**Four-wheel-drive, enclosed all-terrain robot platform, radio-controlled**

**Who needs it and why**
- Inspection and survey teams who carry cameras and instruments over rough ground that is slow or unsafe on foot.
- They run their own machines and repair them in the field.

**What it must do**
- Carry 22.7 kg on top, on a flat area of at least 260 × 340 mm.
- Drive at 0.9 m/s or more on level ground.
- Climb 15° grass banks up to 5 m long, fully loaded.
- Turn on the spot on grass and gravel, fully loaded.
- Run 1.5 hours of mixed driving per charge.
- Stop by itself if the radio link is lost.

**Limits**
- At most 700 × 650 × 300 mm, without payload.
- At most 20 kg without payload, for two people to lift into a van.
- At least 85 mm of clearance under the body.

**Environment**
- Outdoors up to 35 °C; mud, showers and splashes, but no immersion.

**Must work with**
- 24 V electrical system.
- The teams' two-stick 2.4 GHz transmitters. Their receivers take 5 V and give one pulse signal per channel.

**Upkeep**
- Fuses and electronics reached without tools.
- Wheels and drive parts changed with ordinary hand tools.
- Charging with the body shut.

**Volume and maker**
- 100 a year.
- The maker is a small robotics firm with machining, 3D printing, sheet-metal work, welding, electronics and assembly. Outside suppliers cover castings, mouldings, coatings, circuit boards and standard drive parts.

## Design

## Loads from the brief

At the mass limit the laden robot weighs 20 + 22.7 = 42.7 kg, or 419 N: 105 N a wheel. On rough ground a rigid body can stand on two diagonal wheels, so one wheel takes 210 N. In a skidding turn at friction 0.6 it also takes 126 N sideways at the ground. I assume 3 g bumps for what the body carries, and rolling resistance of 0.1 on grass.

A 15° bank then needs 419 × (sin 15° + 0.1 cos 15°) = 149 N at the tyres.

## Turning, driving and enclosing

| Choice | Option | Result at the brief's limits |
|---|---|---|
| Steering | Four steered wheels | Turned 41° for a spot turn, each 254 × 76 mm tyre sweeps 225 mm of width. Of 650 mm, 200 mm is left for the body, less than the payload's 260 mm |
| | **Fixed wheels, skid steering** | No steering gear; costs torque and tyre wear |
| Drive | Wheel directly on the gearmotor | 105 N at 62 mm bends the gearbox shaft with 6.5 N m, standing still |
| | One motor a side | Needs 3.2 N m rated, twice what a 42 mm gearbox gives |
| | **A motor and chain for each wheel** | Ground loads stay in the axle's own bearings |
| Body | Moulded tub | A large mould for 100 a year, and metal inserts for the bearings |
| | Profile frame with panels | About 4 m of profile, and every panel joint to seal |
| | **Welded sheet tub** | Tabs locate the plates; no special mould |

The tyres are 254 mm across. With the tub's underside 26 mm below the axles, 200 mm tyres would leave only 74 mm under it. The wheelbase is 375 mm and the track 506 mm. Keeping the wheelbase shorter than the track lowers the force needed to skid round.

## Torque at each wheel

The gearmotor gives 1.6 N m at 122 rpm. A 10:15 chain stage turns this into about 2.35 N m at 81 rpm, or 1.08 m/s. The driver limits each motor to 5.2 A, which is 7 N m at the wheel.

With the built mass of 17.9 kg and full payload, each wheel carries 100 N:

- **Level grass:** 0.1 × 100 N × 0.127 m = 1.3 N m, within the rating.
- **15° bank:** 4.5 N m, for short climbs only.
- **Spot turn at friction 0.6:** 0.6 × 100 N × 375/506 × 0.127 m = 5.6 N m, plus 1.3 N m rolling: 6.9 N m. This leaves almost nothing spare.

## Chain pull and the gearbox bearing

The 15-tooth sprocket has a pitch radius of 15.3 mm, so the chain pulls 154 N at rated torque and 458 N at the peak. The small sprocket overhangs the gearbox face by 20.6 mm, and the gearbox is rated for 80 N. This stays open: the gearmotor needs a stronger output bearing.

Sprockets of 20:30 teeth would halve the pull. Their chain would reach 33 mm below the axle, where the floor's top is at 23 mm. Keeping today's gap would lower the floor by 15 mm and leave 83 mm of ground clearance, under the target.

The motors slide 10 mm in slots, more than one 6.35 mm chain pitch. Chains of 32 and 48 pitches stagger the motors.

## Axles in a welded tub

Each axle runs in two sealed, flanged bearings, one in the side wall and one in an inner rail, 43.8 mm apart. The wheel's middle lies 61 mm outside the outer bearing.

- Bending there: 210 N × 61.4 mm + 126 N × 127 mm = 28.9 N m.
- Stress in the 12.67 mm shank: 145 MPa, against 345 MPa yield in 30 mm bar. A 3 g bump on two wheels takes 630 N × 61.4 mm = 38.7 N m, or 194 MPa. Fatigue of the turning axle at keyseat and flange weld is still to be worked out.
- Outer bearing: 28.9 N m / 43.8 mm + 210 N = 870 N.

Welding pulls 3 mm sheet out of line, so each pair of bearing seats is reamed in one stroke afterwards. Gussets tie the rails' top edges to the side walls.

Side windows of 300 × 38 mm let a tool reach the motor screws during assembly. Screwed covers close them on foam gaskets. The chain bays drain through four 4 mm holes in the floor's corners.

## A lid that carries the payload

The lid rests on the side walls and two 30 × 3 mm cross ties. With the payload spread evenly, flat top and ties alone would share 223 N × 382 mm / 8 = 10.6 N m by stiffness. The ties would see 48 MPa, or 144 MPa in a 3 g bump. A small spot in the middle would double that, beyond the sheet's yield of 160 MPa.

Four ribs of 35 × 2 mm are therefore welded under the flat top. They are at most 75 mm apart, so a foot of that size always stands on one. In a 3 g bump a single rib, with 60 mm of the lid as its flange, takes 3 × 223 N × 382 mm / 4 = 64 N m at 84 MPa.

On a 15° bank the payload pulls downhill with 223 N × sin 15° = 58 N, and could slide off a wet lid. Four slotted lugs, welded to the slopes, leave the flat top free. They take two 25 mm straps with hooks and cam buckles, which come in the box, open by hand and aren't in the model yet.

Slopes at both ends of the lid shed water, and a 19 mm skirt overlaps the walls.

Two draw latches open it without tools. It swings 100° on a piano hinge, and two cords stop it there.

## Materials and processes

| Pieces | Material | Process and what it asks |
|---|---|---|
| Floor, walls, rails, gussets, ties, cord and strap lugs | 5052-H32, 3 mm | Laser, TIG; tabs and slots with 0.4 mm play |
| Motor spacers | 5052-H32, 3 mm | Laser |
| Lid, battery bracket | 5052-H32, 2 mm | Laser, press brake, TIG at the lid's seams; 2 mm inside radii. The bracket's 82 mm legs would hit the punch, so they are folded over a 38 mm block |
| Side covers | 5052-H32, 2 mm | Laser; flat |
| Lid ribs | 5052-H32, 2 mm | Laser, TIG in short stitches |
| Gaskets, battery pads | Foam | Cut from self-adhesive sheet |
| Axles | S355 | Turned, milled; shoulder squares the flange |
| Wheel flanges | S235, 4 mm | Laser, welded to the axle |
| Heat sink | 6063-T6 | Sawn from finned profile |
| Thermal pad | Silicone | Cut from sheet |
| Driver board | FR4 | Etched and populated |

Gearmotors, chains, sprockets, bearings, collars, wheels, battery, switch, latches and hinge are bought.

## Power and wiring

Level grass takes 398 N × 0.1 × 1.08 m/s = 43 W at the tyres. A gearmotor draws 2.1 A for 2.35 N m at the wheel and 5.2 A for 7 N m, so about 1.4 A for the 1.3 N m needed here. Four draw 5.5 A, and 1.5 hours take 8.3 Ah. Twenty sub-C NiMH cells would weigh 1.38 kg and hold 4.5 Ah, enough for 0.8 hour.

The pack therefore has 21 lithium-ion cells, seven in series and three abreast, with their own protection circuit. It holds 10.5 Ah at 25.2 V, weighs 1.15 kg and lasts 10.5 / 5.5 = 1.9 hours on level grass. Over 1.5 hours, 2.2 Ah or 1.5 A on average are left for banks, turns and parking brakes. It needs a lithium-ion charger of 29.4 V and 2 A.

Four motors at their limit draw 20.8 A, through a 25 A fuse. The main switch selects drive, off or charge, so the robot can't drive while charging through its capped socket.

Leads stay between the rails, away from the chains; only those of the charging socket and the aerial cross the left rail, between its two chains. Those from the front motors pass round the battery's right end in clips, so that the pack lifts out.

## Assembly and repair

1. Fit nuts and standoffs, slot the tub together, weld it and ream the seats.
2. Lower in the motors, screw them on through the windows and fit the covers.
3. Join wheel and axle on the bench. Push the axle through bearings and sprocket, then fit key and inner collar.
4. Close and tension the chains.
5. Fit the electrics, battery, latches and lid.

In the field, four M8 nuts free an inflated wheel. Motor screws have hexagon heads, so a spanner reaches them behind the chain from above.

## Check against the brief

| Target | Verdict |
|---|---|
| Size | Met: 629 × 583 × 267 mm of 700 × 650 × 300 mm |
| Mass | 17.9 of 20 kg as drawn; 2.1 kg is left for brakes and straps, still to be weighed |
| Ground clearance | Met: 98 mm, under the battery bracket's screws; the limit is 85 mm |
| Flat top | Met: about 296 × 388 mm, for 260 × 340 mm |
| Payload 22.7 kg | To be tested, with its straps: on a 75 mm foot it loads a single rib to 84 of 160 MPa in a 3 g bump |
| Speed | Met: 1.08 m/s at rated load, against 0.9 m/s |
| 15° bank | 4.5 of 7 N m, but over the 2.35 N m rating: waits for a stronger gearbox; heating to be tested |
| Spot turn | 6.9 of 7 N m at an assumed friction: not shown; needs a stronger gearbox, lower gearing and a test |
| 1.5 hours | 1.9 hours on level grass; mixed driving, with the brakes' current, to be tested |
| Stop on radio loss | Receiver and driver provide it on the level, to be tested; on a bank it takes the missing parking brakes |
| 35 °C | Driver and battery temperatures to be tested; the cells may be charged only up to 45 °C |
| Mud, showers, splashes | To be tested; the lid has no gasket |
| 24 V, transmitter | 24 V met; receiver and driver to be tested together |
| Access without tools | Met, once a heavy payload is off the lid |
| Hand-tool repairs | Met: 7 and 13 mm spanners, 13 mm socket, hex keys, cross-head screwdriver and pliers |
| Charging while shut | Met: the socket is outside, in the left wall |
| 100 a year | No special moulds; welding and assembly hours for two a week to be worked out |

Weak spots remain. The gearbox bearing is overloaded, and at the peak the gearbox gives 4.7 N m against its 1.6 N m rating. Before release it must give way to one rated for at least 4.7 N m and 458 N at the sprocket. On dry asphalt the laden robot may have to turn in an arc. There is no parking brake, so it can roll on a slope when switched off. Each motor needs a spring-applied brake that grips without power; keeping them open takes battery current, and their room behind the motors, above all at the fuses, is to be checked. Apart from its strap lugs the lid has no payload fixings; the user drills them, clear of the ribs and cross ties.

The model that follows doesn't have the brakes yet, and release waits for them. The result must then be weighed with the payload's straps, which the 17.9 kg leaves out: beyond 0.6 kg more, a spot turn takes over 7 N m. Gearing down to 0.9 m/s would give up to 7 × 1.08 / 0.9 = 8.4 N m. If the gearbox does this instead of the chain, it must be rated for 5.6 N m and 550 N.

design.py (build123d, millimetres) builds the pieces and their assembly, and ends with product, the parts list, where each made piece names the folder of its shop programs. Its other words: bodies: what moves as one, the first standing still; joins: how the copies of a body hold; joints: a tree, each at 0 in the pose drawn; after: joints that move first; holds_by: the pair that keeps a setting, or hand, or load; stops: copies that meet at the end of a range; couples: gears, screws, belts and cables; rolls: how it runs on the floor; cables: drawn only; order: each copy with the way it comes from, and how far; show: about six seconds of the product at work; slack: loose by nature, but captive; along: threaded on before the wire is fixed; slings: cloth or cord fast to two bodies; in_place: wound, tied or threaded where it sits; carries: the load of its use; yearly: how many are made in a year; spec: the ratings, loads, sizes and flows of such a product; aside: pushed off its place meanwhile; drives: what moves each axis; tools: tool points with their payload. Part 1 of 3:

FILE: design.py
"""Enclosed four-wheel skid-steer platform. x runs along the axles, the latched end faces -y, +x is called right."""
import math

from build123d import *


# Running gear
WHEELBASE = 375
TRACK = 506
TYRE_D, TYRE_W = 254, 76  # 3.00-4 on a narrow rim
AXLE_Z = TYRE_D / 2

# Tub; its edges are deburred and its faces wire-brushed after welding
T = 3  # sheet
TUB_L, TUB_W = 470, 388
TUB_Z = 101  # underside above the ground
FLOOR_Z = TUB_Z + T
INNER_X, INNER_Y = TUB_W / 2 - T, TUB_L / 2 - T
PLAY, TAB_PLAY = 0.2, 0.4  # of a loose fit, and of a tab in its slot
BEAD_W, BEAD_H, BEAD_RIPPLE = 7, 1.5, 4  # TIG beads over the tabs in the walls
STITCH_L = 48
END_TABS = [(-161, STITCH_L), (0, 62), (161, STITCH_L)]  # floor into the end walls: x, length
SIDE_TABS = [(-197, STITCH_L), (197, STITCH_L)]  # floor into the side walls, beyond the covers' ends: y, length
SEAM_STITCHES = (-100, 0, 100)  # along the covers the floor is welded from below, so that their seats stay flat
DRAIN_D, DRAIN_X, DRAIN_Y = 4, 175, 220  # weep holes in the tub's corners; notches under the rails drain the middle bay to them
CORNER_TAB = (24, 20)  # side wall into the end wall: height of its middle, length
RAIL_X = 147  # middle of the inner rails
RAIL_H = 65  # top edge above the underside
RAIL_TAB = (28, 32)  # rail through the end wall: height of its middle, length; its bead ends below the latch's travel
RAIL_FEET = [(-140, 30), (0, 30), (140, 30)]  # rail through the floor: y, length
BRACE_Y = 101  # gussets and cross ties
GUSSET_H, GUSSET_TOE, GUSSET_TAB, GUSSET_LAP = 60, 8, 20, 9
TIE_W = 30  # its welds are dressed flush under the lid
SEAT_D, SEAT_LEAD = 28.6, 0.3  # slip fit for an FR8 bearing
SEATS = [(end * WHEELBASE / 2, AXLE_Z - TUB_Z, T) for end in (-1, 1)]  # on a side wall or rail
WINDOW_L, WINDOW_H, WINDOW_R = 300, 38, 8  # reaches the motor screws and chains
COVER_T, COVER_LAP = 2, 14
GASKET_T, GASKET_GAP = 3, 2  # closed-cell EPDM foam, free and fitted
STANDOFF_D = 5.4  # self-clinching M3 standoffs in the side wall; the cover is screwed hard onto them, which sets the gasket's squeeze
COVER_SCREWS = [(y, side * (WINDOW_H + COVER_LAP) / 2) for side in (-1, 1) for y in (-150, -50, 50, 150)]  # hexagon heads, for a spanner behind the tyres
M3_CLEAR, M4_CLEAR = 3.4, 4.5
CLINCH = {3: (4.2, 6.3, 1.5), 4: (5.4, 7.9, 2)}  # self-clinching nuts by thread: shank, body, height
CLINCH_SHANK = 0.9

# Lid
LID_T, LID_R = 2, 2  # sheet, inner bend radius
LID_W = 396
LID_TOP, LID_EAVE = 267, 212  # heights of the flat top and of the two ends
FRONT_SLOPE, REAR_SLOPE = 25, 40
SKIRT = 19
SKIRT_Z = LID_EAVE - SKIRT
SKIRT_EAR = LID_R - PLAY  # an end skirt runs on past its bend, and meets the side skirt corner to corner
FRONT_GAP = 3  # between skirt and wall; the keepers' rivet heads swing through it
EAVE_GAP = 0.6  # the lid bears on the side walls and just clears the end walls

# Piano hinge inside the rear skirt, bought blank, then sawn and drilled
HINGE_L, HINGE_LEAF, HINGE_T = 360, 16, 1
KNUCKLE_D, KNUCKLE_L, HINGE_PIN = 4.5, 20, 2.5
HINGE_Y, HINGE_Z = TUB_L / 2 + KNUCKLE_D / 2, SKIRT_Z + 1
HINGE_HOLES = 8  # above the pin
HINGE_LID_X, HINGE_WALL_X = (-162, 0, 162), (-140, -50, 50, 140)
HINGE_ACCESS = 7  # each leaf has a hole opposite the other's fasteners
LID_FRONT, LID_REAR = -(TUB_L / 2 + FRONT_GAP + LID_T), TUB_L / 2 + KNUCKLE_D + LID_T

# A cord on each side keeps the open lid from straining its hinge
LID_OPEN = 100
LUG_FOOT_L, LUG_EYE_R, LUG_DROP = 34, 6, 8
LUGS_X, LUGS_AT = 124, [(BRACE_Y, LID_TOP - LID_T - T - LUG_DROP), (150, LID_TOP - LID_T - LUG_DROP)]  # holes under the cross tie and the lid: y, z
CORD_D, CORD_BEND, KNOT_D = 3, 5, 7

# Ribs under the flat top, and lugs for the payload's straps on the slopes
LID_RIB_L, LID_RIB_H, LID_RIB_END = 2 * (INNER_X - 3), 35, 10  # lower at its ends, which pass the aerial
LID_RIBS_Y = (-70, -10, 50, 125)  # clear of the cross ties, also when the lid swings, and of the cords
STRAP_X, STRAP_SLOT, STRAP_RIM = 120, (28, 7), 7  # for 25 mm webbing or its hook

# Draw latches; their x points up, their z away from the wall
LATCH_X, LATCH_Z = 156, 174  # the lever's pivot, when the shut bail just touches its hook
LATCH_DRAW = 0.25  # each base is set so much lower in its slots: 0.1 takes up the pins' play, the rest springs the bail
LATCH_T, LEVER_W, BAIL_W, BAIL_D = 1, 14, 19, 2
LEVER_PIVOT, LEVER_TOP, LEVER_NOSE, LEVER_BACK, LEVER_TAIL = 8.5, 14, 6, -16, -27
LEVER_HEEL = -8  # from here back, the shut lever's cheeks stand on the base
LATCH_PIN = 2.5
BASE_NOSE, BASE_TAIL = 17, -25  # the base plate runs up behind the bail, to just under the lid's skirt
BAIL_PIVOT = (-11, 6.5)  # under the line from hook to lever pivot: shut past dead centre
BAIL_BAR = (18, 8)
LATCH_SCREWS, LATCH_SLIDE = (-7, -17), 3  # slots in the wall set the latch's draw
KEEPER_W, KEEPER_H, KEEPER_HOOK = 22, 12, 10
HOOK_R = 2  # inside of the hook, which curls half round the bail
KEEPER_RIVETS = [(25, -7), (25, 7)]
RIVET_D, RIVET_HOLE = 3, 3.2
LEVER_OPEN, BAIL_OPEN = 70, 100

# Gearmotor IG42, 49:1; its z points along the shaft from the gearbox face
GEARBOX_D, GEARBOX_L = 42, 45.9
MOTOR_D, MOTOR_L, SLEEVE_D = 42.4, 66, 45
PILOT_D, PILOT_H, PILOT_FLATS = 25, 2, 23
MOTOR_PCD, MOTOR_THREAD = 35, 6
SHAFT_D, SHAFT_L, FLAT_L, FLAT_AT = 8, 20, 12, 3
TAG_AT, TAG_L = 11, 9  # the two flat terminals
MOTOR_Z = 137
MOTOR_SLIDE = 10  # chain adjustment
SHAFT_SLOT = 14
SPACER_W = 44.5
WASHERS = {3: (3.2, 7, 0.5), 4: (4.3, 9, 0.8)}  # ISO 7089: bore, outside, thickness
MOTOR_ROW = MOTOR_PCD / 2 * math.cos(math.radians(45))
MOTOR_SCREWS = [(u * MOTOR_ROW, v * MOTOR_ROW) for u in (-1, 1) for v in (-1, 1)]
MOTOR_FACE_X = RAIL_X - T / 2 - T

# Chain ANSI 25 and sprockets
PITCH, ROLLER, CHAIN_PIN = 6.35, 3.3, 2.3
CHAIN_INSIDE, CHAIN_PLATE, CHAIN_H, CHAIN_WAIST, CHAIN_W = 3.2, 0.75, 5.8, 4.4, 7.9
MOTOR_TEETH, AXLE_TEETH = 10, 15
SHORT_LINKS, LONG_LINKS = 32, 48  # two lengths stagger the motors
TOOTH_W, SPROCKET_L = 2.8, 12.7
MOTOR_HUB, AXLE_HUB = 14, 22
HUB_SCREW_AT = 7  # from the middle of the teeth; both hubs point at the rail
CHAIN_X = MOTOR_FACE_X + PILOT_H + SHAFT_L - TOOTH_W / 2
HUB_SCREW_X = CHAIN_X - HUB_SCREW_AT
KEY_W, KEY_L = 3.175, 15.9  # square key for a 1/2 inch shaft, ASME B17.1; at 7 N m its flanks bear 66 MPa
KEYWAY_W, KEYSEAT_DEPTH, KEYWAY_TOP = 3.2, 1.8, 7.85  # class 1 slip fit in axle and hub; the top is measured from the axis
KEYSEAT_L, KEY_CLEAR = 16, 0.5  # a closed seat, which stops short of the rail's bearing
KEY_X = CHAIN_X + TOOTH_W / 2 - SPROCKET_L + KEY_CLEAR + KEYSEAT_L / 2

# Axle, bearings FR8-2RS, shims and collars
AXLE_D, AXLE_PLAY = 12.7, 0.03
AXLE_FROM, AXLE_TO = 131, 264  # its ends, from the robot's middle
STUB_D, AXLE_LEAD = 12, 0.8
SPIGOT_D, SPIGOT_TO = 27.8, 256  # centres the rim; its back squares the flange for welding
NECK_D, NECK_LAND, NECK_TAPER = 16, 6, 4  # carries the flange and its weld
FLANGE_BORE, FLANGE_LEAD = 16.1, 0.5
AXLE_FLAT_L, AXLE_FLAT_DEPTH = 8, 0.6  # the inner collar's set screw bears on it, so that its burr clears the bearings
BEARING_D, BEARING_W, BEARING_FLANGE_D, BEARING_FLANGE_W = 28.575, 7.9, 31.1, 1.6
RING_D = 17.5
SHIM = (13, 19, 0.5)  # DIN 988; it keeps the collar off the outer ring
COLLAR_D, COLLAR_W = 25.4, 11
FLANGE_T, FLANGE_TIP, FLANGE_WAIST = 4, 9, 27
BOLT_PCD, BOLT_HOLE = 71, 8.5
AXLE_FLAT_X = RAIL_X - T / 2 - BEARING_FLANGE_W - SHIM[2] - COLLAR_W / 2
KEYSEAT_FLOOR = (AXLE_D - AXLE_PLAY) / 2 - KEYSEAT_DEPTH

# Wheel with a 4 inch rim; its z points outward from the middle of the rim
RIM_T, BEAD_R, RIM_R, RIM_HALF = 1.5, 51, 61.5, 26
RIM_HOLE, RIM_LIP = 28, 3
VALVE_R, VALVE_Z, VALVE_END, VALVE_D, VALVE_TURN = 30, 11, 31, 7, 225
VALVE_CAP_D, VALVE_CAP_L, VALVE_CAP_RIBS = 10, 12, 20
CROWN_R, SHOULDER_Z = 55, 32  # the tread's arc and where it ends
BULGE_R, RIB_FROM, RIB_STEP, RIBS = 86, 89, 2.5, 5
RIM_LINE_R = 66  # one more rib, round the rim
SEAM_W = 0.7  # the mould's seam round the middle of the tread
PIP_D, PIP_H, PIP_RINGS = 1.6, 1, (71, 80)  # the mould's vents leave pips on the sidewalls, on each ring at every third pitch
TYRE_WALL, TUBE_WALL = 6, 1.5
TREAD_PITCHES, TREAD_ROW = 36, 11
GROOVE_L, GROOVE_W, GROOVE_DEPTH = 14, 2.6, 3.5
LUG_GAP, LUG_FROM, LUG_FOOT = 10.5, 28.5, 102
SIPE_FROM, SIPE_TO, SIPE_W, SIPE_PITCH = 104, 113, 0.9, 3.2  # two in each lug
RIM_NUT_H = 4  # thin nuts keep the rim's halves together when the wheel is off its flange
FLANGE_X = TRACK / 2 - RIM_T - RIM_NUT_H - FLANGE_T

# Battery, 21 lithium-ion cells 18650 in two rows with their protection circuit on top, and its bracket
CELL_D, CELLS_IN_ROW, BATTERY_H = 18.6, 11, 76
BATTERY_L, BATTERY_W = CELLS_IN_ROW * CELL_D, 2 * CELL_D
PAD_L, PAD_W, PAD_T, PAD_SQUEEZE = 90, 32, 4, 1.2
BATTERY_Z = FLOOR_Z + PAD_T - PAD_SQUEEZE
BRACKET_L, BRACKET_W, BRACKET_PLAY = 100, 96, 1
BRACKET_INSIDE, STOP_SPAN = BATTERY_W + BRACKET_PLAY, BATTERY_L + BRACKET_PLAY
STOP_W, STOP_H = 32, 18  # two arms end in stops
BRACKET_H = BATTERY_H + 2 * (PAD_T - PAD_SQUEEZE)  # inside
BRACKET_SCREWS = [(x, y) for x in (-35, 35) for y in (-40, 40)]

# Motor driver
DRIVER_AT = (60, 178)
BOARD_W, BOARD_L, BOARD_T, BOARD_R, BOARD_HOLE = 84, 84, 1.6, 2, 3.2
BRIDGE_Y = -8.5  # the two bridge chips; a screw between them holds the board down on its thermal pad
BOARD_SCREWS = [(x, y) for x in (-38, 38) for y in (-25, 25)] + [(0, BRIDGE_Y)]
SINK_L, SINK_BASE, SINK_H = 60, 5, 20
FIN_FROM, FIN_T, FIN_PITCH, FINS = BOARD_W / 2 + 1.5, 2, 6, 3
SINK_W = 2 * (FIN_FROM + (FINS - 1) * FIN_PITCH + FIN_T)
GAP_PAD_T = 0.5
BOARD_Z = FLOOR_Z + SINK_BASE + GAP_PAD_T
POWER_ROW, BLOCK_PITCH, POWER_PITCH = -35, 13, 5.08
POWER_BLOCKS = {name: k * BLOCK_PITCH for k, name in enumerate(("front left", "rear left", "battery", "front right", "rear right"), -2)}  # two terminals each
SIGNAL_ROW, SIGNAL_PITCH = 37, 2.54  # terminals: 0 V, 5 V, steering, throttle

# Other electrics
RECEIVER_AT, RECEIVER = (-70, 195), (40, 26, 14)
TAPE_T = 1
SERVO_PLUG, SERVO_PLUGS_AT = (2.5, 7.6, 14), (11, 15)
PLUG_AT, PLUG_BODY, PLUG_EARS, PLUG_POLES, PLUG_CUP = (-98, 69), (16, 16, 8.5), 13, 7.2, 4.5
FUSE_WAYS, FUSE_TAB = (-7, 7), (8, 6.3, 0.8)  # drive and charging
FUSE_AT, FUSE_BLOCK, FUSE_EARS = (-25, PLUG_AT[1] - PLUG_POLES / 2 - FUSE_WAYS[0]), (30, 28, 16), 18  # its drive way lies in line with the battery socket's plus
RECEPTACLE_L = 22  # a lead runs straight for the length of its 6.3 mm crimp receptacle
BLADE, BLADE_PITCH = (5.2, 0.65, 6.5), 9.2  # of an ATO fuse, ISO 8820-3
EAR_W, EAR_T = 8, 3
PLUG_GRIP = 0.04  # sockets are this much smaller than their plugs
PANEL_HOLE, PANEL_THREAD = 12.7, 12
SWITCH_Z = 170  # in the middle of the rear wall, away from the tyres; up drives, the middle is off, down charges
SOCKET_AT, AERIAL_AT = (-22, 187), (62, 228)  # on the left wall: y, z
SWITCH_CASE, SWITCH_BUSH, SWITCH_PIVOT, SWITCH_THROW, SWITCH_TAGS = (29, 17.5, 20), 12, 7.8, 13, (-9.5, 0, 9.5)  # tags: drive, common, charging
SOCKET_HOLE, SOCKET_THREAD, SOCKET_TAIL, SOCKET_CUP = 16.2, 16, 15, 4  # charging socket: M12 A-coded, female, IEC 61076-2-101
SOCKET_FLANGE, SOCKET_NUT = (20, 4), (19, 3)  # across, high; a rubber ring under the flange seals it
SOCKET_MATE, SOCKET_CORE, SOCKET_DEEP, SOCKET_KEY = 12, 8.4, 9, 0.9
SOCKET_PIN, SOCKET_PCD, SOCKET_TURNS = 1, 5.5, (315, 135, 225)  # contacts: plus, minus, spare
CAP_D, CAP_H, CAP_THREAD_L, CAP_FLUTES = 16, 6, 7, 12
GROMMET_HOLE, GROMMET_D, GROMMET_LIP = 12, 16, 2
AERIAL_D, AERIAL_L = 8, 40
CLIP_W, CLIP_H, CLIP_L, CLIP_WALL = 20, 8, 16, 1.5
RISER_Y, RISER_Z, RISER_JOG = 88, 150, 21  # clip on the left rail, and how much further back its wires cross the floor
LEFT_CLIP_X, FRONT_CLIP, SIDE_CLIP_X, REAR_CLIP = -45, (75, -70), 131, (105, 110)
AERIAL_CLIP, SWITCH_CLIP = (-110, 168), (-11, 160)

BOTTOM = (Align.CENTER, Align.CENTER, Align.MIN)
TOP = (Align.CENTER, Align.CENTER, Align.MAX)


def polar(r, degrees):
    return Vector(r * math.cos(math.radians(degrees)), r * math.sin(math.radians(degrees)))


def pitch_radius(teeth):
    return PITCH / 2 / math.sin(math.pi / teeth)


def chain_layout(links):
    """Centre distance, lean of the two runs in degrees, and a run's length in pitches, for a taut chain."""
    step, centres = pitch_radius(AXLE_TEETH) - pitch_radius(MOTOR_TEETH), links * PITCH / 3
    for _ in range(20):
        lean = math.asin(step / centres)
        run = (links - MOTOR_TEETH * (0.5 - lean / math.pi) - AXLE_TEETH * (0.5 + lean / math.pi)) / 2
        centres = run * PITCH / math.cos(lean)
    return centres, math.degrees(lean), run


def motor_y(links, end):
    """Where a motor of the right side stands; end is -1 at the front and 1 at the rear."""
    return end * (WHEELBASE / 2 - math.sqrt(chain_layout(links)[0] ** 2 - (MOTOR_Z - AXLE_Z) ** 2))


SIDE_DRIVES = [(SHORT_LINKS, -1), (LONG_LINKS, 1)]  # the left side is the right one turned about z
FLOOR_M3 = ([(DRIVER_AT[0] + x, DRIVER_AT[1] + y) for x, y in BOARD_SCREWS]
            + [(FUSE_AT[0], FUSE_AT[1] + side * FUSE_EARS) for side in (-1, 1)]
            + [(PLUG_AT[0], PLUG_AT[1] + side * PLUG_EARS) for side in (-1, 1)])


def lid_height(y, depth):
    """Height of the surface that lies depth under the lid's outside."""
    front = LID_EAVE + (y - LID_FRONT) * math.tan(math.radians(FRONT_SLOPE)) - depth / math.cos(math.radians(FRONT_SLOPE))
    rear = LID_EAVE + (LID_REAR - y) * math.tan(math.radians(REAR_SLOPE)) - depth / math.cos(math.radians(REAR_SLOPE))
    return min(front, LID_TOP - depth, rear)


def lid_corners(depth):
    """The four corners (y, z) of that surface, front to rear."""
    rise = LID_TOP - LID_EAVE
    front = LID_FRONT + rise / math.tan(math.radians(FRONT_SLOPE)) + depth * math.tan(math.radians(FRONT_SLOPE / 2))
    rear = LID_REAR - rise / math.tan(math.radians(REAR_SLOPE)) - depth * math.tan(math.radians(REAR_SLOPE / 2))
    return [Vector(y, lid_height(y, depth)) for y in (LID_FRONT + depth, front, rear, LID_REAR - depth)]


def side_skirts():
    """For each facet of the lid: the two ends of its side bend's axis, and the rest of its skirt's outline."""
    # The skirts butt at the ridges and are welded there; a slit between their bends lies outside the tub and stays open
    a, b, c, d = lid_corners(LID_R + LID_T)
    _, low_b, low_c, _ = lid_corners(SKIRT)
    front, rear = LID_FRONT + LID_T, LID_REAR - LID_T
    heel = Vector(low_b.X - (low_b.Y - SKIRT_Z) / math.tan(math.radians(FRONT_SLOPE)), SKIRT_Z)
    toe = Vector(low_c.X + (low_c.Y - SKIRT_Z) / math.tan(math.radians(REAR_SLOPE)), SKIRT_Z)
    return [(a, b, [low_b, heel, Vector(front, SKIRT_Z), Vector(front, a.Y - LID_T)]),
            (b, c, [low_c, low_b]),
            (c, d, [Vector(rear, d.Y - LID_T), Vector(rear, SKIRT_Z), toe, low_c])]


def make_floor():
    with BuildPart() as floor:
        with BuildSketch():
            Rectangle(2 * INNER_X, 2 * INNER_Y)
            for x, length in END_TABS:
                with Locations((x, 0)):
                    Rectangle(length, TUB_L)
            for y, length in SIDE_TABS:
                with Locations((0, y)):
                    Rectangle(TUB_W, length)
            for y, length in RAIL_FEET:
                with Locations((-RAIL_X, y), (RAIL_X, y)):
                    Rectangle(T + TAB_PLAY, length + TAB_PLAY, mode=Mode.SUBTRACT)
        extrude(amount=T)
        with Locations(*FLOOR_M3):
            Hole(CLINCH[3][0] / 2)
        with Locations(*BRACKET_SCREWS):
            Hole(CLINCH[4][0] / 2)
        with GridLocations(2 * DRAIN_X, 2 * DRAIN_Y, 2, 2):
            Hole(DRAIN_D / 2)
    return floor.part


def side_wall(hand, holes=()):
    """A side wall seen from outside, its lower edge on y = 0; hand is 1 on the right and -1 on the left."""
    _, front, rear, _ = lid_corners(LID_T)
    top = [(-INNER_Y, lid_height(-INNER_Y, LID_T)), (front.X, front.Y), (rear.X, rear.Y), (INNER_Y, lid_height(INNER_Y, LID_T))]
    with BuildPart() as wall:
        with BuildSketch() as outline:
            Polygon(*[(hand * y, z - TUB_Z) for y, z in [(-INNER_Y, TUB_Z), (INNER_Y, TUB_Z), *top[::-1]][::hand]], align=None)
            fillet(outline.vertices().group_by(Axis.Y)[-1], 2 * T)
            with Locations((0, CORNER_TAB[0])):
                Rectangle(TUB_L, CORNER_TAB[1])
            for y, length in SIDE_TABS:
                with Locations((y, 0)):
                    Rectangle(length + TAB_PLAY, 2 * T, mode=Mode.SUBTRACT)
            with Locations((-BRACE_Y, front.Y - TUB_Z), (BRACE_Y, front.Y - TUB_Z)):
                Rectangle(TIE_W + TAB_PLAY, 2 * T, mode=Mode.SUBTRACT)
            with Locations((-BRACE_Y, RAIL_H + GUSSET_TAB), (BRACE_Y, RAIL_H + GUSSET_TAB)):
                Rectangle(T + TAB_PLAY, GUSSET_TAB + TAB_PLAY, mode=Mode.SUBTRACT)
            with Locations((0, MOTOR_Z - TUB_Z)):
                RectangleRounded(WINDOW_L, WINDOW_H, WINDOW_R, mode=Mode.SUBTRACT)
        extrude(amount=T)
        with Locations(*[(y, MOTOR_Z - TUB_Z + z) for y, z in COVER_SCREWS]):
            Hole(STANDOFF_D / 2)
        for (y, z), d in holes:
            with Locations((hand * y, z - TUB_Z)):
                Hole(d / 2)
        with Locations(*SEATS):
            CounterSinkHole(SEAT_D / 2, SEAT_D / 2 + SEAT_LEAD, counter_sink_angle=90)
    return wall.part


def make_right_wall():
    return side_wall(1)


def make_left_wall():
    return side_wall(-1, [(SOCKET_AT, SOCKET_HOLE), (AERIAL_AT, GROMMET_HOLE)])


def end_wall(end):
    """An end wall, its lower edge on y = 0; end is -1 at the front and 1 at the rear."""
    with BuildPart() as wall:
        with BuildSketch():
            Rectangle(TUB_W, lid_height(end * TUB_L / 2, LID_T) - EAVE_GAP - TUB_Z, align=(Align.CENTER, Align.MIN))
            for x, length in END_TABS:
                with Locations((x, 0)):
                    Rectangle(length + TAB_PLAY, 2 * T, mode=Mode.SUBTRACT)
            with Locations((-TUB_W / 2, CORNER_TAB[0]), (TUB_W / 2, CORNER_TAB[0])):
                Rectangle(2 * T, CORNER_TAB[1] + TAB_PLAY, mode=Mode.SUBTRACT)
            with Locations((-RAIL_X, RAIL_TAB[0]), (RAIL_X, RAIL_TAB[0])):
                Rectangle(T + TAB_PLAY, RAIL_TAB[1] + TAB_PLAY, mode=Mode.SUBTRACT)
        extrude(amount=T)
    return wall.part


def make_front_wall():
    with BuildPart() as wall:
        add(end_wall(-1))
        with BuildSketch():
            with Locations(*[(side * LATCH_X, LATCH_Z + up - TUB_Z) for side in (-1, 1) for up in LATCH_SCREWS]):
                SlotCenterToCenter(LATCH_SLIDE, M3_CLEAR, rotation=90)
        extrude(amount=T, mode=Mode.SUBTRACT)
    return wall.part


def make_rear_wall():
    with BuildPart() as wall:
        add(end_wall(1))
        with Locations(*[(x, HINGE_Z + HINGE_HOLES - TUB_Z) for x in HINGE_WALL_X]):
            Hole(CLINCH[3][0] / 2)
        with Locations((0, SWITCH_Z - TUB_Z)):
            Hole(PANEL_HOLE / 2)
    return wall.part


def weld_bead(length):
    """A row of ripples along x, over a tab of this length; the wall's face is z = 0."""
    radius, ripples = (BEAD_W ** 2 / 4 + BEAD_H ** 2) / (2 * BEAD_H), round(length / BEAD_RIPPLE)
    with BuildPart() as bead:
        with Locations((0, 0, BEAD_H - radius)), GridLocations((length - BEAD_RIPPLE) / (ripples - 1), 0, ripples, 1):
            Sphere(radius, rotation=(90, 0, -90))
        split(bisect_by=Plane.XY)
    return bead.part


def make_rail():
    """Seen from the motors' side; y = 0 is the tub's underside."""
    with BuildPart() as rail:
        with BuildSketch():
            with Locations((0, (T + RAIL_H) / 2)):
                Rectangle(2 * INNER_Y, RAIL_H - T)
            with Locations((0, RAIL_TAB[0])):
                Rectangle(TUB_L, RAIL_TAB[1])
            for y, length in RAIL_FEET:
                with Locations((y, T)):
                    Rectangle(length, 2 * T)
            with Locations((-DRAIN_Y, T), (DRAIN_Y, T)):
                Circle(DRAIN_D, mode=Mode.SUBTRACT)
            with Locations(*[(-motor_y(*drive), MOTOR_Z - TUB_Z) for drive in SIDE_DRIVES]):
                SlotCenterToCenter(MOTOR_SLIDE, SHAFT_SLOT, mode=Mode.SUBTRACT)
                with Locations((0, -MOTOR_ROW), (0, MOTOR_ROW)):
                    SlotCenterToCenter(2 * MOTOR_ROW + MOTOR_SLIDE, M4_CLEAR, mode=Mode.SUBTRACT)
        extrude(amount=T)
        with Locations(*SEATS):
            CounterSinkHole(SEAT_D / 2, SEAT_D / 2 + SEAT_LEAD, counter_sink_angle=90)
    return rail.part


def make_gusset():
    """Stands on the rail and laps down its outer face, with a fillet weld on each side; it is tabbed into the side wall, which lies at x = 0."""
    reach = INNER_X - RAIL_X + T / 2
    with BuildPart() as gusset:
        with BuildSketch():
            lap = [(T - reach, 0), (T - reach, -GUSSET_LAP), (T - reach + GUSSET_TOE, -GUSSET_LAP)]
            Polygon((-reach, 0), *lap, (0, 0), (0, GUSSET_H), (-GUSSET_TOE, GUSSET_H), (-reach, GUSSET_TOE), align=None)
            with Locations((0, GUSSET_TAB)):
                Rectangle(2 * T, GUSSET_TAB)
        extrude(amount=T)
    return gusset.part


def make_cross_tie():
    with BuildPart() as tie:
        with BuildSketch():
            Rectangle(TUB_W, TIE_W)
            Rectangle(2 * INNER_X, TIE_W + 2 * T)  # its shoulders space the side walls
        extrude(amount=T)
    return tie.part


def make_side_cover():
    with BuildPart() as cover:
        with BuildSketch():
            RectangleRounded(WINDOW_L + 2 * COVER_LAP, WINDOW_H + 2 * COVER_LAP, WINDOW_R)
        extrude(amount=COVER_T)
        with Locations(*COVER_SCREWS):
            Hole(M3_CLEAR / 2)
    return cover.part


def make_cover_gasket():
    """One closed frame, stuck to the cover; the standoffs pass through it."""
    with BuildPart() as gasket:
        with BuildSketch():
            RectangleRounded(WINDOW_L + 2 * COVER_LAP, WINDOW_H + 2 * COVER_LAP, WINDOW_R)
            RectangleRounded(WINDOW_L, WINDOW_H, WINDOW_R, mode=Mode.SUBTRACT)
        extrude(amount=GASKET_T)
        with Locations(*COVER_SCREWS):
            Hole(STANDOFF_D / 2 + PLAY)
    return gasket.part


def make_lid():
    """Its origin is the middle of the tub at the height of the skirt's lower edge."""
    outer = LID_R + LID_T
    half = LID_W / 2 - outer
    across = Plane((0, 0, -SKIRT_Z), x_dir=(0, 1, 0), z_dir=(1, 0, 0))
    with BuildPart() as lid:
        with BuildSketch(across):  # top, slopes and end skirts
            with BuildLine():
                for depth in (0, LID_T):
                    FilletPolyline((LID_FRONT + depth, SKIRT_Z), *lid_corners(depth), (LID_REAR - depth, SKIRT_Z), radius=outer - depth)
                Line((LID_FRONT, SKIRT_Z), (LID_FRONT + LID_T, SKIRT_Z))
                Line((LID_REAR, SKIRT_Z), (LID_REAR - LID_T, SKIRT_Z))
            make_face()
        extrude(amount=half)
        for start, end, rest in side_skirts():
            way = (start - end).normalized()
            with BuildSketch(Plane((half, end.X, end.Y - SKIRT_Z), x_dir=(1, 0, 0), z_dir=(0, way.X, way.Y))):  # the bend
                Circle(outer)
                Circle(LID_R, mode=Mode.SUBTRACT)
                Rectangle(outer, outer, align=Align.MIN, mode=Mode.INTERSECT)
            extrude(amount=(start - end).length)
            with BuildSketch(across.offset(half + LID_R)):
                Polygon(*[start, end, *rest][::-1], align=None)
            extrude(amount=LID_T)
        first, *_, last = lid_corners(outer)
        for y, corner in ((LID_FRONT + LID_T / 2, first), (LID_REAR - LID_T / 2, last)):
            with Locations((half + SKIRT_EAR / 2, y, 0)):
                Box(SKIRT_EAR, LID_T, corner.Y - LID_T / 2 - SKIRT_Z, align=BOTTOM)
        mirror(about=Plane.YZ)
        with BuildSketch(Plane.XZ.offset(-LID_FRONT)):
            with Locations(*[(side * LATCH_X + x, LATCH_Z + up - SKIRT_Z) for side in (-1, 1) for up, x in KEEPER_RIVETS]):
                Circle(RIVET_HOLE / 2)
        extrude(amount=-LID_T, mode=Mode.SUBTRACT)
        with BuildSketch(Plane.XZ.offset(-LID_REAR)):
            with Locations(*[(x, HINGE_Z + HINGE_HOLES - SKIRT_Z) for x in HINGE_LID_X]):
                Circle(M3_CLEAR / 2)
        extrude(amount=LID_T, mode=Mode.SUBTRACT)
    return lid.part


def corner_weld(side, end):
    """Closes a corner of the lid, and is dressed round; in the lid's coordinates. side is 1 on the right, end is 1 at the rear."""
    outer = LID_R + LID_T
    corner, slope = (lid_corners(outer)[-1], REAR_SLOPE) if end > 0 else (lid_corners(outer)[0], FRONT_SLOPE)
    eave = Vector(LID_W / 2 - outer, corner.X, corner.Y - SKIRT_Z)
    quarter = (Align.MIN, Align.MIN if end > 0 else Align.MAX)
    with BuildPart() as weld:
        with BuildSketch(Plane(eave)) as seam:
            Rectangle(outer, outer, align=quarter)
            fillet(seam.vertices().sort_by_distance((0, 0))[-1], LID_T)
            Rectangle(LID_R, LID_R, align=quarter, mode=Mode.SUBTRACT)
        extrude(amount=-eave.Z)
        with BuildSketch(Plane(eave)):  # the blend of the two bends
            Circle(outer)
            Circle(LID_R, mode=Mode.SUBTRACT)
            Rectangle(outer, outer, align=quarter, mode=Mode.INTERSECT)
        revolve(axis=Axis(eave, (end, 0, 0)), revolution_arc=90 - slope)
        add(make_lid(), mode=Mode.SUBTRACT)
        if side < 0:
            mirror(about=Plane.YZ, mode=Mode.REPLACE)
    return weld.part


def make_stay_lug():
    """Its hole lies on the origin, its welded edge above it."""
    with BuildPart() as lug:
        with BuildSketch():
            Circle(LUG_EYE_R)
            flank = polar(LUG_EYE_R, -55)
            Polygon((-flank.X, flank.Y), (flank.X, flank.Y), (LUG_FOOT_L / 2, LUG_DROP - T), (LUG_FOOT_L / 2, LUG_DROP), (-LUG_FOOT_L / 2, LUG_DROP), (-LUG_FOOT_L / 2, LUG_DROP - T), align=None)
        extrude(amount=T)
        Hole((CORD_D + PLAY) / 2)
    return lug.part


def make_lid_rib():
    """Its welded edge lies on y = 0, under the lid."""
    with BuildPart() as rib:
        with BuildSketch() as outline:
            Rectangle(LID_RIB_L, LID_RIB_H, align=(Align.CENTER, Align.MAX))
            chamfer(outline.vertices().group_by(Axis.Y)[0], LID_RIB_H - LID_RIB_END)
        extrude(amount=LID_T / 2, both=True)
    return rib.part


def make_strap_lug():
    """Its welded edge lies on y = 0, on a slope of the lid."""
    length, high = STRAP_SLOT
    with BuildPart() as lug:
        with BuildSketch() as outline:
            Rectangle(length + 2 * STRAP_RIM, high + 2 * STRAP_RIM, align=(Align.CENTER, Align.MIN))
            fillet(outline.vertices().group_by(Axis.Y)[-1], STRAP_RIM)
            with Locations((0, STRAP_RIM + high / 2)):
                SlotOverall(length, high, mode=Mode.SUBTRACT)
        extrude(amount=T / 2, both=True)
    return lug.part


def make_lid_cord():
    """Hangs slack beside the lugs, which lie on z = 0, and is knotted behind each; x points rearward and y up."""
    pin, (tie, lid) = Vector(HINGE_Y, HINGE_Z), [Vector(at) for at in LUGS_AT]
    taut = (pin + (lid - pin).rotate(Axis.Z, -LID_OPEN) - tie).length
    out, knot = Vector(0, 0, -CORD_BEND - 1), Vector(0, 0, T + math.sqrt(KNOT_D ** 2 - (CORD_D + PLAY) ** 2) / 2)
    low = (tie.Y + lid.Y + lid.X - tie.X - 2 * out.Z - (8 - 2 * math.pi) * CORD_BEND - taut) / 2
    with BuildPart() as cord:
        with BuildLine():
            FilletPolyline(tie + knot, tie + out, (tie.X, low, out.Z), (lid.X, low, out.Z), lid + out, lid + knot, radius=CORD_BEND)
        with BuildSketch(Plane(tie + knot)):
            Circle(CORD_D / 2)
        sweep()
        with Locations(tie + knot, lid + knot):
            Sphere(KNOT_D / 2)
    return cord.part


def hinge_leaf(side, holes, d, access):
    """One leaf of the shut hinge; the pin runs along x, side is -1 at the wall and 1 at the lid."""
    knuckles = [((k + 0.5) * KNUCKLE_L - HINGE_L / 2, 0) for k in range(side > 0, HINGE_L // KNUCKLE_L, 2)]
    with BuildPart() as leaf:
        with Locations((0, side * (KNUCKLE_D - HINGE_T) / 2, 0)):
            Box(HINGE_L, HINGE_T, HINGE_LEAF, align=BOTTOM)
        Cylinder(KNUCKLE_D / 2, HINGE_L, rotation=(0, 90, 0))
        with Locations(*knuckles):  # notches for the other leaf
            Box(KNUCKLE_L + PLAY, 2 * KNUCKLE_D, KNUCKLE_D + 1, mode=Mode.SUBTRACT)
        if side < 0:
            Cylinder(HINGE_PIN / 2, HINGE_L, rotation=(0, 90, 0))
        else:
            Cylinder(HINGE_PIN / 2 + 0.03, HINGE_L, rotation=(0, 90, 0), mode=Mode.SUBTRACT)
        with BuildSketch(Plane.XZ):
            with Locations(*[(x, HINGE_HOLES) for x in holes]):
                Circle(d / 2)
            with Locations(*[(x, HINGE_HOLES) for x in access]):
                Circle(HINGE_ACCESS / 2)
        extrude(amount=KNUCKLE_D, both=True, mode=Mode.SUBTRACT)
    return leaf.part


def make_hinge_wall_leaf():
    return hinge_leaf(-1, HINGE_WALL_X, M3_CLEAR, HINGE_LID_X)


def make_hinge_lid_leaf():
    return hinge_leaf(1, HINGE_LID_X, CLINCH[3][0], HINGE_WALL_X)


def make_latch_base():
    wide, ear = LEVER_W - 2 * LATCH_T - 0.4, 3.5
    with BuildPart() as base:
        with Locations(((BASE_NOSE + BASE_TAIL) / 2, 0, 0)):
            Box(BASE_NOSE - BASE_TAIL, LEVER_W, LATCH_T, align=BOTTOM)
        fillet(base.edges().filter_by(Axis.Z), 2 * LATCH_T)
        with BuildSketch(Plane.XZ):  # two ears carry the pivot
            with Locations((0, LEVER_PIVOT)):
                Circle(ear)
            Rectangle(2 * ear, LEVER_PIVOT, align=(Align.CENTER, Align.MIN))
        extrude(amount=wide / 2, both=True)
        with Locations((0, 0, LATCH_T)):
            Box(3 * ear, wide - 2 * LATCH_T, LEVER_TOP, align=BOTTOM, mode=Mode.SUBTRACT)
        with Locations(*[(x, 0) for x in LATCH_SCREWS]):
            Hole(RIVET_HOLE / 2)
        with Locations((0, 0, LEVER_PIVOT)):
            Cylinder(LATCH_PIN / 2, LEVER_W, rotation=(90, 0, 0))
    return base.part


def make_latch_lever():
    low = LEVER_PIVOT - 4.5
    with BuildPart() as lever:
        with BuildSketch(Plane.XZ) as side:
            Polygon((LEVER_BACK, LATCH_T), (LEVER_HEEL, LATCH_T), (LEVER_HEEL / 2, low), (LEVER_NOSE, low), (LEVER_NOSE, LEVER_TOP), (LEVER_BACK, LEVER_TOP - LATCH_T), align=None)
            fillet(side.vertices().group_by(Axis.X)[-1], 4)
        extrude(amount=LEVER_W / 2, both=True)
        with BuildSketch(Plane.XZ):  # a channel, open to the wall
            Polygon((LEVER_TAIL, 0), (LEVER_NOSE + 1, 0), (LEVER_NOSE + 1, LEVER_PIVOT + 2), (LEVER_NOSE - 3, LEVER_TOP - 1.2 * LATCH_T), (LEVER_BACK, LEVER_TOP - 2 * LATCH_T), align=None)
        extrude(amount=LEVER_W / 2 - LATCH_T, both=True, mode=Mode.SUBTRACT)
        with BuildSketch(Plane.XZ):  # the finger tab dips and flares out again
            line = [(LEVER_BACK, LEVER_TOP - LATCH_T), (LEVER_TAIL + 5, LEVER_TOP - 3), (LEVER_TAIL, LEVER_TOP)]
            Polygon(*line, *[(x, z - LATCH_T) for x, z in line[::-1]], align=None)
        extrude(amount=LEVER_W / 2, both=True)
        with BuildSketch():
            SlotOverall(-2 * LEVER_TAIL, LEVER_W + PLAY)
        extrude(amount=2 * LEVER_TOP, mode=Mode.INTERSECT)
        with BuildSketch(Plane.XZ):
            with Locations((0, LEVER_PIVOT)):
                Circle(LATCH_PIN / 2 + 0.05)
            with Locations(BAIL_PIVOT):
                Circle(BAIL_D / 2 + 0.05)
        extrude(amount=LEVER_W, both=True, mode=Mode.SUBTRACT)
    return lever.part


def make_latch_bail():
    y, tip = (BAIL_W - BAIL_D) / 2, LEVER_W / 2 - 2 * LATCH_T
    (x0, z0), (x1, z1) = BAIL_PIVOT, BAIL_BAR
    with BuildPart() as bail:
        with BuildLine():
            FilletPolyline((x0, -tip, z0), (x0, -y, z0), (x1, -y, z1), (x1, y, z1), (x0, y, z0), (x0, tip, z0), radius=0.7 * BAIL_D)
        with BuildSketch(Plane((x0, -tip, z0), z_dir=(0, -1, 0))):
            Circle(BAIL_D / 2)
        sweep()
    return bail.part


def make_latch_keeper():
    """In the latch's coordinates: its back lies on the lid's skirt."""
    back, curl = FRONT_GAP + LID_T, BAIL_BAR[0] - BAIL_D / 2 + HOOK_R
    with BuildPart() as keeper:
        with BuildSketch(Plane.XY.offset(back)):
            with Locations((KEEPER_RIVETS[0][0], 0)):
                SlotOverall(KEEPER_W, KEEPER_H - 4, rotation=90)
            with Locations((curl, 0)):
                Rectangle(KEEPER_RIVETS[0][0] - curl, KEEPER_HOOK, align=(Align.MIN, Align.CENTER))
        extrude(amount=LATCH_T)
        with BuildSketch(Plane.XZ):  # the hook: only a lifted lever lets the bail over its tip
            with Locations((curl, back + LATCH_T + HOOK_R)):
                Circle(HOOK_R + LATCH_T)
                Circle(HOOK_R, mode=Mode.SUBTRACT)
                Rectangle(KEEPER_H, KEEPER_H, align=(Align.MAX, Align.CENTER), mode=Mode.INTERSECT)
        extrude(amount=KEEPER_HOOK / 2, both=True)
        with Locations(*KEEPER_RIVETS):
            Hole(RIVET_HOLE / 2)
    return keeper.part


def axle_profile():
    """Corners (radius, distance from the robot's middle), from the inner end: bearing seats, neck, spigot, stub."""
    shank, neck, spigot, stub = (AXLE_D - AXLE_PLAY) / 2, NECK_D / 2, SPIGOT_D / 2, STUB_D / 2
    land, shoulder = FLANGE_X - NECK_LAND, FLANGE_X + FLANGE_T
    return [(shank - AXLE_LEAD, AXLE_FROM), (shank, AXLE_FROM + AXLE_LEAD), (shank, land - NECK_TAPER), (neck, land), (neck, shoulder), (spigot, shoulder),
            (spigot, SPIGOT_TO - AXLE_LEAD), (spigot - AXLE_LEAD, SPIGOT_TO), (stub, SPIGOT_TO), (stub, AXLE_TO - AXLE_LEAD), (stub - AXLE_LEAD, AXLE_TO)]


def make_axle():
    """Along z from its inner end; flat and keyseat face +y."""
    with BuildPart() as axle:
        with BuildSketch(Plane.XZ):
            Polygon(*[(r, x - AXLE_FROM) for r, x in [(0, AXLE_FROM), *axle_profile(), (0, AXLE_TO)]], align=None)
        revolve(axis=Axis.Z)
        with Locations((0, (AXLE_D - AXLE_PLAY) / 2, AXLE_FLAT_X - AXLE_FROM)):
            Box(AXLE_D, 2 * AXLE_FLAT_DEPTH, AXLE_FLAT_L, mode=Mode.SUBTRACT)
        with BuildSketch(Plane.ZX.offset(KEYSEAT_FLOOR)):
            with Locations((KEY_X - AXLE_FROM, 0)):
                SlotOverall(KEYSEAT_L, KEYWAY_W)
        extrude(amount=KEY_W, mode=Mode.SUBTRACT)
    return axle.part


def make_wheel_flange():
    """Four arms, with hollow flanks that run tangent into the round tips."""
    arm = BOLT_PCD / 2
    diagonal = arm * math.cos(math.radians(45))
    flank = (FLANGE_WAIST ** 2 + arm ** 2 - 2 * FLANGE_WAIST * diagonal - FLANGE_TIP ** 2) / (2 * (FLANGE_TIP + diagonal - FLANGE_WAIST))
    touch = Vector(arm, 0) + (polar(FLANGE_WAIST + flank, 45) - Vector(arm, 0)).normalized() * FLANGE_TIP
    with BuildPart() as flange:
        with BuildSketch():
            with BuildLine():
                for turn in range(0, 360, 90):
                    ThreePointArc(*[Vector(p).rotate(Axis.Z, turn) for p in ((touch.X, -touch.Y), (arm + FLANGE_TIP, 0), touch)])
                    ThreePointArc(*[Vector(p).rotate(Axis.Z, turn) for p in (touch, polar(FLANGE_WAIST, 45), (touch.Y, touch.X))])
            make_face()
        extrude(amount=FLANGE_T)
        with Locations((0, 0, FLANGE_T)):
            CounterSinkHole(FLANGE_BORE / 2, FLANGE_BORE / 2 + FLANGE_LEAD, counter_sink_angle=90)
        with PolarLocations(arm, 4):
            Hole(BOLT_HOLE / 2)
    return flange.part


def make_bearing_outer_ring():
    """With its seals; the flange's shoulder lies on z = 0, the flange above it."""
    with BuildPart() as ring:
        Cylinder(BEARING_D / 2, BEARING_W - BEARING_FLANGE_W, align=TOP)
        chamfer(ring.edges().sort_by(Axis.Z)[0], 0.4)
        Cylinder(BEARING_FLANGE_D / 2, BEARING_FLANGE_W, align=BOTTOM)
        with Locations((0, 0, BEARING_FLANGE_W), (0, 0, BEARING_FLANGE_W - BEARING_W)):
            Cylinder(BEARING_D / 2 - 2, 1, mode=Mode.SUBTRACT)
        Hole(RING_D / 2 + 0.05)
    return ring.part


def make_bearing_inner_ring():
    with BuildPart() as ring:
        with Locations((0, 0, BEARING_FLANGE_W)):
            Cylinder(RING_D / 2, BEARING_W, align=TOP)
        Hole(AXLE_D / 2)
        chamfer(ring.edges().filter_by(GeomType.CIRCLE).group_by(SortBy.RADIUS)[0], 0.3)
    return ring.part


def make_collar():
    with BuildPart() as collar:
        Cylinder(COLLAR_D / 2, COLLAR_W)
        Hole(AXLE_D / 2 + 0.01)
        chamfer(collar.edges().filter_by(GeomType.CIRCLE), 0.5)
        with BuildSketch(Plane.XZ):
            Circle(3)
        extrude(amount=-COLLAR_D, mode=Mode.SUBTRACT)
    return collar.part


def sprocket(teeth, hub, length):
    """Unbored. Teeth about z = 0, hub towards -z; the set screw and a tooth gap point along +y."""
    pitch_r, tip_r = pitch_radius(teeth), PITCH / 2 * (0.55 + 1 / math.tan(math.pi / teeth))
    seat = ROLLER / 2 + 0.05
    with BuildSketch() as gap:
        with Locations((0, pitch_r)):
            Circle(seat)
        flank = polar(seat, -25)
        edge = flank + polar(2 * seat, 65)
        Polygon(*[(x, pitch_r + y) for x, y in ((flank.X, flank.Y), (edge.X, edge.Y), (-edge.X, edge.Y), (-flank.X, flank.Y))], align=None)
    with BuildPart() as wheel:
        Cylinder(tip_r, TOOTH_W)
        chamfer(wheel.edges().filter_by(GeomType.CIRCLE), 0.7)
        with BuildSketch():
            with PolarLocations(0, teeth):
                add(gap.sketch)
        extrude(amount=TOOTH_W, both=True, mode=Mode.SUBTRACT)
        with Locations((0, 0, TOOTH_W / 2)):
            Cylinder(hub / 2, length, align=TOP)
        with BuildSketch(Plane.XZ):
            with Locations((0, -HUB_SCREW_AT)):
                Circle(2)
        extrude(amount=-hub, mode=Mode.SUBTRACT)
    return wheel.part


def make_motor_sprocket():
    """Its D-shaped bore drives on the whole of the shaft's flat, and stops at the flat's end; the set screw only keeps it there."""
    with BuildPart() as wheel:
        add(sprocket(MOTOR_TEETH, MOTOR_HUB, FLAT_L))
        with BuildSketch():
            Circle(SHAFT_D / 2 + 0.01)
            with Locations((0, FLAT_AT + 0.01)):
                Rectangle(SHAFT_D, SHAFT_D, align=(Align.CENTER, Align.MIN), mode=Mode.SUBTRACT)
        extrude(amount=FLAT_L, both=True, mode=Mode.SUBTRACT)
    return wheel.part


def make_axle_sprocket():
    """It drives through the key, on which its set screw bears. Its hub stops on the inner ring of the rail's bearing, which puts its teeth in line with the motor's."""
    with BuildPart() as wheel:
        add(sprocket(AXLE_TEETH, AXLE_HUB, SPROCKET_L))
        Hole(AXLE_D / 2 + 0.01)
        chamfer([face.inner_wires()[0].edge() for face in (wheel.faces().sort_by(Axis.Z)[end] for end in (0, -1))], SEAT_LEAD)
        Box(KEYWAY_W, KEYWAY_TOP, 2 * SPROCKET_L, align=(Align.CENTER, Align.MIN, Align.CENTER), mode=Mode.SUBTRACT)
    return wheel.part


def chain(links):
    """A closed loop; the motor's sprocket turns about the origin, the axle's further along +x."""
    centres, lean, run = chain_layout(links)
    small, large = pitch_radius(MOTOR_TEETH), pitch_radius(AXLE_TEETH)
    wrap, axle = AXLE_TEETH * (0.5 + lean / 180), Vector(centres, 0)
    pins = []
    for k in range(links):
        if k < run:
            pins.append(polar(small, 90 + lean) + polar(k * PITCH, lean))
        elif k < run + wrap:
            pins.append(axle + polar(large, 90 + lean - (k - run) * 360 / AXLE_TEETH))
        elif k < 2 * run + wrap:
            pins.append(axle + polar(large, -90 - lean) - polar((k - run - wrap) * PITCH, -lean))
        else:
            pins.append(polar(small, -90 - lean - (k - 2 * run - wrap) * 360 / MOTOR_TEETH))
    places = [Location((a + b) / 2, math.degrees(math.atan2(b.Y - a.Y, b.X - a.X))) for a, b in zip(pins, pins[1:] + pins[:1])]
    with BuildSketch() as plate:
        with Locations((-PITCH / 2, 0), (PITCH / 2, 0)):
            Circle(CHAIN_H / 2)
        Rectangle(PITCH, CHAIN_WAIST)
    with BuildPart() as loop:
        for layer in (0, 1):  # inner and outer plates
            low = CHAIN_INSIDE / 2 + layer * (CHAIN_PLATE + 0.1)
            with BuildSketch(Plane.XY.offset(low), Plane.XY.offset(-low - CHAIN_PLATE)):
                with Locations(*places[layer::2]):
                    add(plate.sketch)
            extrude(amount=CHAIN_PLATE)
        with Locations(*pins):
            Cylinder(ROLLER / 2, CHAIN_INSIDE)
            Cylinder(CHAIN_PIN / 2, CHAIN_W)
    return loop.part


def make_short_chain():
    return chain(SHORT_LINKS)


def make_long_chain():
    return chain(LONG_LINKS)


def make_axle_key():
    """Along x, with its underside on z = 0."""
    with BuildPart() as key:
        with BuildSketch():
            SlotOverall(KEY_L, KEY_W)
        extrude(amount=KEY_W)
        chamfer(key.edges().filter_by(Plane.XY), 0.2)
    return key.part


def make_gearbox():
    with BuildPart() as box:
        Cylinder(PILOT_D / 2, PILOT_H, align=BOTTOM)
        Box(PILOT_FLATS, PILOT_D, PILOT_H, align=BOTTOM, mode=Mode.INTERSECT)
        Cylinder(GEARBOX_D / 2, GEARBOX_L, align=TOP)
        chamfer(box.faces().filter_by(Axis.Z).group_by(Axis.Z)[1][0].outer_wire().edges(), 0.8)
        with BuildSketch(Plane.XY.offset(-6), Plane.XY.offset(5 - GEARBOX_L)):  # seams between the ring gear and its end plates
            Circle(GEARBOX_D)
            Circle(GEARBOX_D / 2 - 0.3, mode=Mode.SUBTRACT)
        extrude(amount=0.4, mode=Mode.SUBTRACT)
        with Locations(*MOTOR_SCREWS):
            Cylinder(2, MOTOR_THREAD, align=TOP, mode=Mode.SUBTRACT)
        Cylinder(SHAFT_D / 2 + 0.03, SHAFT_L + 1, mode=Mode.SUBTRACT)
    return box.part


def make_motor():
    back = -GEARBOX_L - MOTOR_L
    with BuildPart() as motor:
        with Locations((0, 0, -GEARBOX_L)):
            Cylinder(MOTOR_D / 2, MOTOR_L, align=TOP)
        fillet(motor.edges().sort_by(Axis.Z)[-1], 3)
        with Locations((0, 0, -GEARBOX_L - 6)):  # flux sleeve
            Cylinder(SLEEVE_D / 2, 34, align=TOP)
        for turn in range(0, 360, 90):  # vents over the brushes
            with BuildSketch(Plane.XZ.rotated((0, 0, turn)).offset(MOTOR_D / 2)):
                with Locations((0, back + 18)):
                    SlotOverall(14, 6)
            extrude(amount=-3, mode=Mode.SUBTRACT)
        with Locations((0, 0, back)):
            Cylinder(8.75, 4.5, align=TOP)  # rear bearing
            Cylinder(2.5, 8, align=TOP)
            with Locations((0, -TAG_AT), (0, TAG_AT)):
                Box(0.5, 4.8, TAG_L, align=TOP)
    return motor.part


def make_motor_shaft():
    with BuildPart() as shaft:
        with Locations((0, 0, -SHAFT_L / 2)):
            Cylinder(SHAFT_D / 2 - 0.005, 1.5 * SHAFT_L + PILOT_H, align=BOTTOM)
        chamfer(shaft.edges().sort_by(Axis.Z)[-1], 0.5)
        with Locations((0, 0, PILOT_H + 0.2)):  # retaining clip
            Cylinder(6.5, 1, align=BOTTOM)
        with Locations((0, FLAT_AT + SHAFT_D / 2, PILOT_H + SHAFT_L)):
            Box(SHAFT_D, SHAFT_D, FLAT_L, align=TOP, mode=Mode.SUBTRACT)
    return shaft.part


def make_motor_spacer():
    with BuildPart() as spacer:
        with BuildSketch():
            RectangleRounded(SPACER_W, SPACER_W, T)
        extrude(amount=T)
        Hole((PILOT_D + 2 * PLAY) / 2)
        with Locations(*MOTOR_SCREWS):
            Hole(M4_CLEAR / 2)
    return spacer.part

def rim_half(outer):
    """A pressed dish whose disc lies on z = 0; the outer one has a lip round its middle and the valve's hole."""
    with BuildPart() as rim:
        with BuildSketch(Plane.XZ):
            with BuildLine():
                tyre_side = [(RIM_HOLE / 2, 0), (BEAD_R, 0), (BEAD_R, RIM_HALF), (RIM_R, RIM_HALF)]
                air_side = [(RIM_HOLE / 2, RIM_T), (BEAD_R - RIM_T, RIM_T), (BEAD_R - RIM_T, RIM_HALF + RIM_T), (RIM_R, RIM_HALF + RIM_T)]
                FilletPolyline(*tyre_side, radius=5)
                FilletPolyline(*air_side[:3], ((BEAD_R + RIM_R) / 2, RIM_HALF + RIM_T), radius=5)
                Line(((BEAD_R + RIM_R) / 2, RIM_HALF + RIM_T), air_side[-1])
                Line(tyre_side[0], air_side[0])
                ThreePointArc(tyre_side[-1], (RIM_R + RIM_T / 2, RIM_HALF + RIM_T / 2), air_side[-1])
            make_face()
            if outer:
                with Locations((RIM_HOLE / 2, RIM_T)):
                    Rectangle(RIM_T, RIM_LIP, align=Align.MIN)
        revolve(axis=Axis.Z)
        with PolarLocations(BOLT_PCD / 2, 4):
            Hole(BOLT_HOLE / 2)
        if outer:
            with BuildSketch(Plane(polar(VALVE_R, VALVE_TURN) + Vector(0, 0, VALVE_Z), z_dir=polar(1, VALVE_TURN))):
                Circle(VALVE_D / 2 + 1)
            extrude(amount=BEAD_R, mode=Mode.SUBTRACT)
    return rim.part


def make_outer_rim():
    return rim_half(True)


def make_inner_rim():
    return rim_half(False)


def tread_point(along, depth=0):
    """Radius and z of the tread, measured along its arc from the middle."""
    return Vector(TYRE_D / 2 - CROWN_R, 0) + polar(CROWN_R - depth, math.degrees(along / CROWN_R))


def air_room(inset):
    """Section of the room inside the tyre, less inset."""
    half, foot = TYRE_W / 2 - TYRE_WALL - inset, Vector(BEAD_R + inset, RIM_HALF - 2 * TYRE_WALL + 2 - inset / 2)
    crown = TYRE_D / 2 - TYRE_WALL - 1 - inset
    with BuildSketch() as room:
        with BuildLine():
            Line((foot.X, -foot.Y), foot)
            for side in (-1, 1):
                TangentArc((crown - half, side * half), (foot.X, side * foot.Y), tangent=(-1, 0))
            ThreePointArc((crown - half, half), (crown, 0), (crown - half, -half))
        make_face()
    return room.sketch


def make_tyre():
    edge, bulge, heel = tread_point(CROWN_R * math.asin(SHOULDER_Z / CROWN_R)), Vector(BULGE_R, TYRE_W / 2), Vector(RIM_R + 1, RIM_HALF)
    step = 360 / TREAD_PITCHES

    def on_wall(r):
        end = edge if r > BULGE_R else heel
        wall_r = (end - bulge).length ** 2 / (2 * (bulge.Y - end.Y))
        return Vector(r, bulge.Y - wall_r + math.sqrt(wall_r ** 2 - (r - BULGE_R) ** 2))

    with BuildPart() as groove:
        with BuildSketch(Plane.YZ):
            Rectangle(GROOVE_L, GROOVE_W, rotation=45)
            Rectangle(GROOVE_L, GROOVE_W, rotation=-45)
        extrude(amount=GROOVE_DEPTH, both=True)
    with BuildPart() as pitch:  # one pitch of the tread, with the carcass under it
        with BuildSketch(Plane.XZ):
            with BuildLine():
                FilletPolyline((BEAD_R, 0), (BEAD_R, RIM_HALF), heel, radius=5)
                TangentArc(bulge, heel, tangent=(-1, 0))
                TangentArc(bulge, edge, tangent=(1, 0))
                mirror(about=Plane.XZ)
                ThreePointArc(edge, (TYRE_D / 2, 0), (edge.X, -edge.Y))
            make_face()
            with Locations(*[(p.X, side * p.Y) for p in map(on_wall, [RIM_LINE_R, *[RIB_FROM + k * RIB_STEP for k in range(RIBS)]]) for side in (-1, 1)]):
                Circle(RIB_STEP / 5)
            with Locations((TYRE_D / 2, 0)):
                RegularPolygon(SEAM_W / 2, 4, mode=Mode.SUBTRACT)
            add(air_room(0), mode=Mode.SUBTRACT)
        revolve(axis=Axis.Z, revolution_arc=step)
        for row in range(-2, 3):
            at = tread_point(row * TREAD_ROW)
            for turn in (0, step) if row % 2 else (step / 2,):
                with Locations(Rot(0, 0, turn) * Pos(at.X, 0, at.Y) * Rot(0, -math.degrees(row * TREAD_ROW / CROWN_R), 0)):
                    add(groove.part, mode=Mode.SUBTRACT)
        with BuildSketch(Plane.XZ, Plane.XZ.rotated((0, 0, step))):  # gaps between the shoulder lugs
            foot = on_wall(LUG_FOOT)
            Polygon(tread_point(LUG_FROM, GROOVE_DEPTH), tread_point(LUG_FROM, -GROOVE_DEPTH), (TYRE_D / 2, TYRE_W), (foot.X, TYRE_W), (foot.X, foot.Y - 0.3), align=None)
            mirror(about=Plane.XZ)
        extrude(amount=LUG_GAP / 2, both=True, mode=Mode.SUBTRACT)
        with BuildSketch(*[Plane.XZ.rotated((0, 0, step / 2)).offset(side * SIPE_PITCH / 2) for side in (-1, 1)]):  # sipes
            Polygon(*[on_wall(r) + Vector(0, side * SIPE_W) for r, side in ((SIPE_FROM, -1), (SIPE_TO, -1), (SIPE_TO, 1), (SIPE_FROM, 1))], align=None)
            mirror(about=Plane.XZ)
        extrude(amount=SIPE_W / 2, both=True, mode=Mode.SUBTRACT)
    pitches = [pitch.part]
    for at in map(on_wall, PIP_RINGS):
        with BuildPart() as vented:
            add(pitch.part)
            with Locations(*[polar(at.X, step / 2) + Vector(0, 0, side * at.Y) for side in (-1, 1)]):
                Cylinder(PIP_D / 2, 2 * PIP_H)
        pitches.append(vented.part)
    cuts = [Plane.XZ, Plane.XZ.rotated((0, 0, step))]
    skins = [[face for face in part.faces() if not any(cut.contains(face.center()) for cut in cuts)] for part in pitches]
    with BuildPart() as tyre:
        add(Solid(Shell([Rot(0, 0, k * step) * face for k in range(TREAD_PITCHES) for face in skins[k % len(skins)]])), clean=False)
    return tyre.part


def make_inner_tube():
    way = polar(1, VALVE_TURN)
    bend, root = way * VALVE_R + Vector(0, 0, VALVE_Z), way * (BEAD_R + TUBE_WALL / 2) + Vector(0, 0, VALVE_Z)
    with BuildPart() as tube:
        with BuildLine():  # bent valve
            FilletPolyline(root, bend, way * VALVE_R + Vector(0, 0, VALVE_END), radius=VALVE_D)
        with BuildSketch(Plane(root, z_dir=-way)):
            Circle(VALVE_D / 2)
        sweep()
        with BuildSketch(Plane.XY.offset(VALVE_END)):  # its ribbed cap
            with Locations(way * VALVE_R):
                Circle(VALVE_CAP_D / 2)
                with PolarLocations(VALVE_CAP_D / 2, VALVE_CAP_RIBS):
                    Circle(0.4, mode=Mode.SUBTRACT)
        extrude(amount=-VALVE_CAP_L)
        with BuildSketch(Plane.XZ):
            add(air_room(0.1))
            add(air_room(TUBE_WALL), mode=Mode.SUBTRACT)
        revolve(axis=Axis.Z)
    return tube.part


def make_battery():
    with BuildPart() as pack:
        with BuildSketch():
            with GridLocations(CELL_D, CELL_D, CELLS_IN_ROW, 2):
                Circle(CELL_D / 2)
            RectangleRounded(BATTERY_L - 3, BATTERY_W - 3, CELL_D / 2 - 1)  # the sleeve spans the cells
        extrude(amount=BATTERY_H)
    return pack.part


def make_battery_pad():
    with BuildPart() as pad:
        with BuildSketch():
            RectangleRounded(PAD_L, PAD_W, T)
        extrude(amount=PAD_T)
    return pad.part
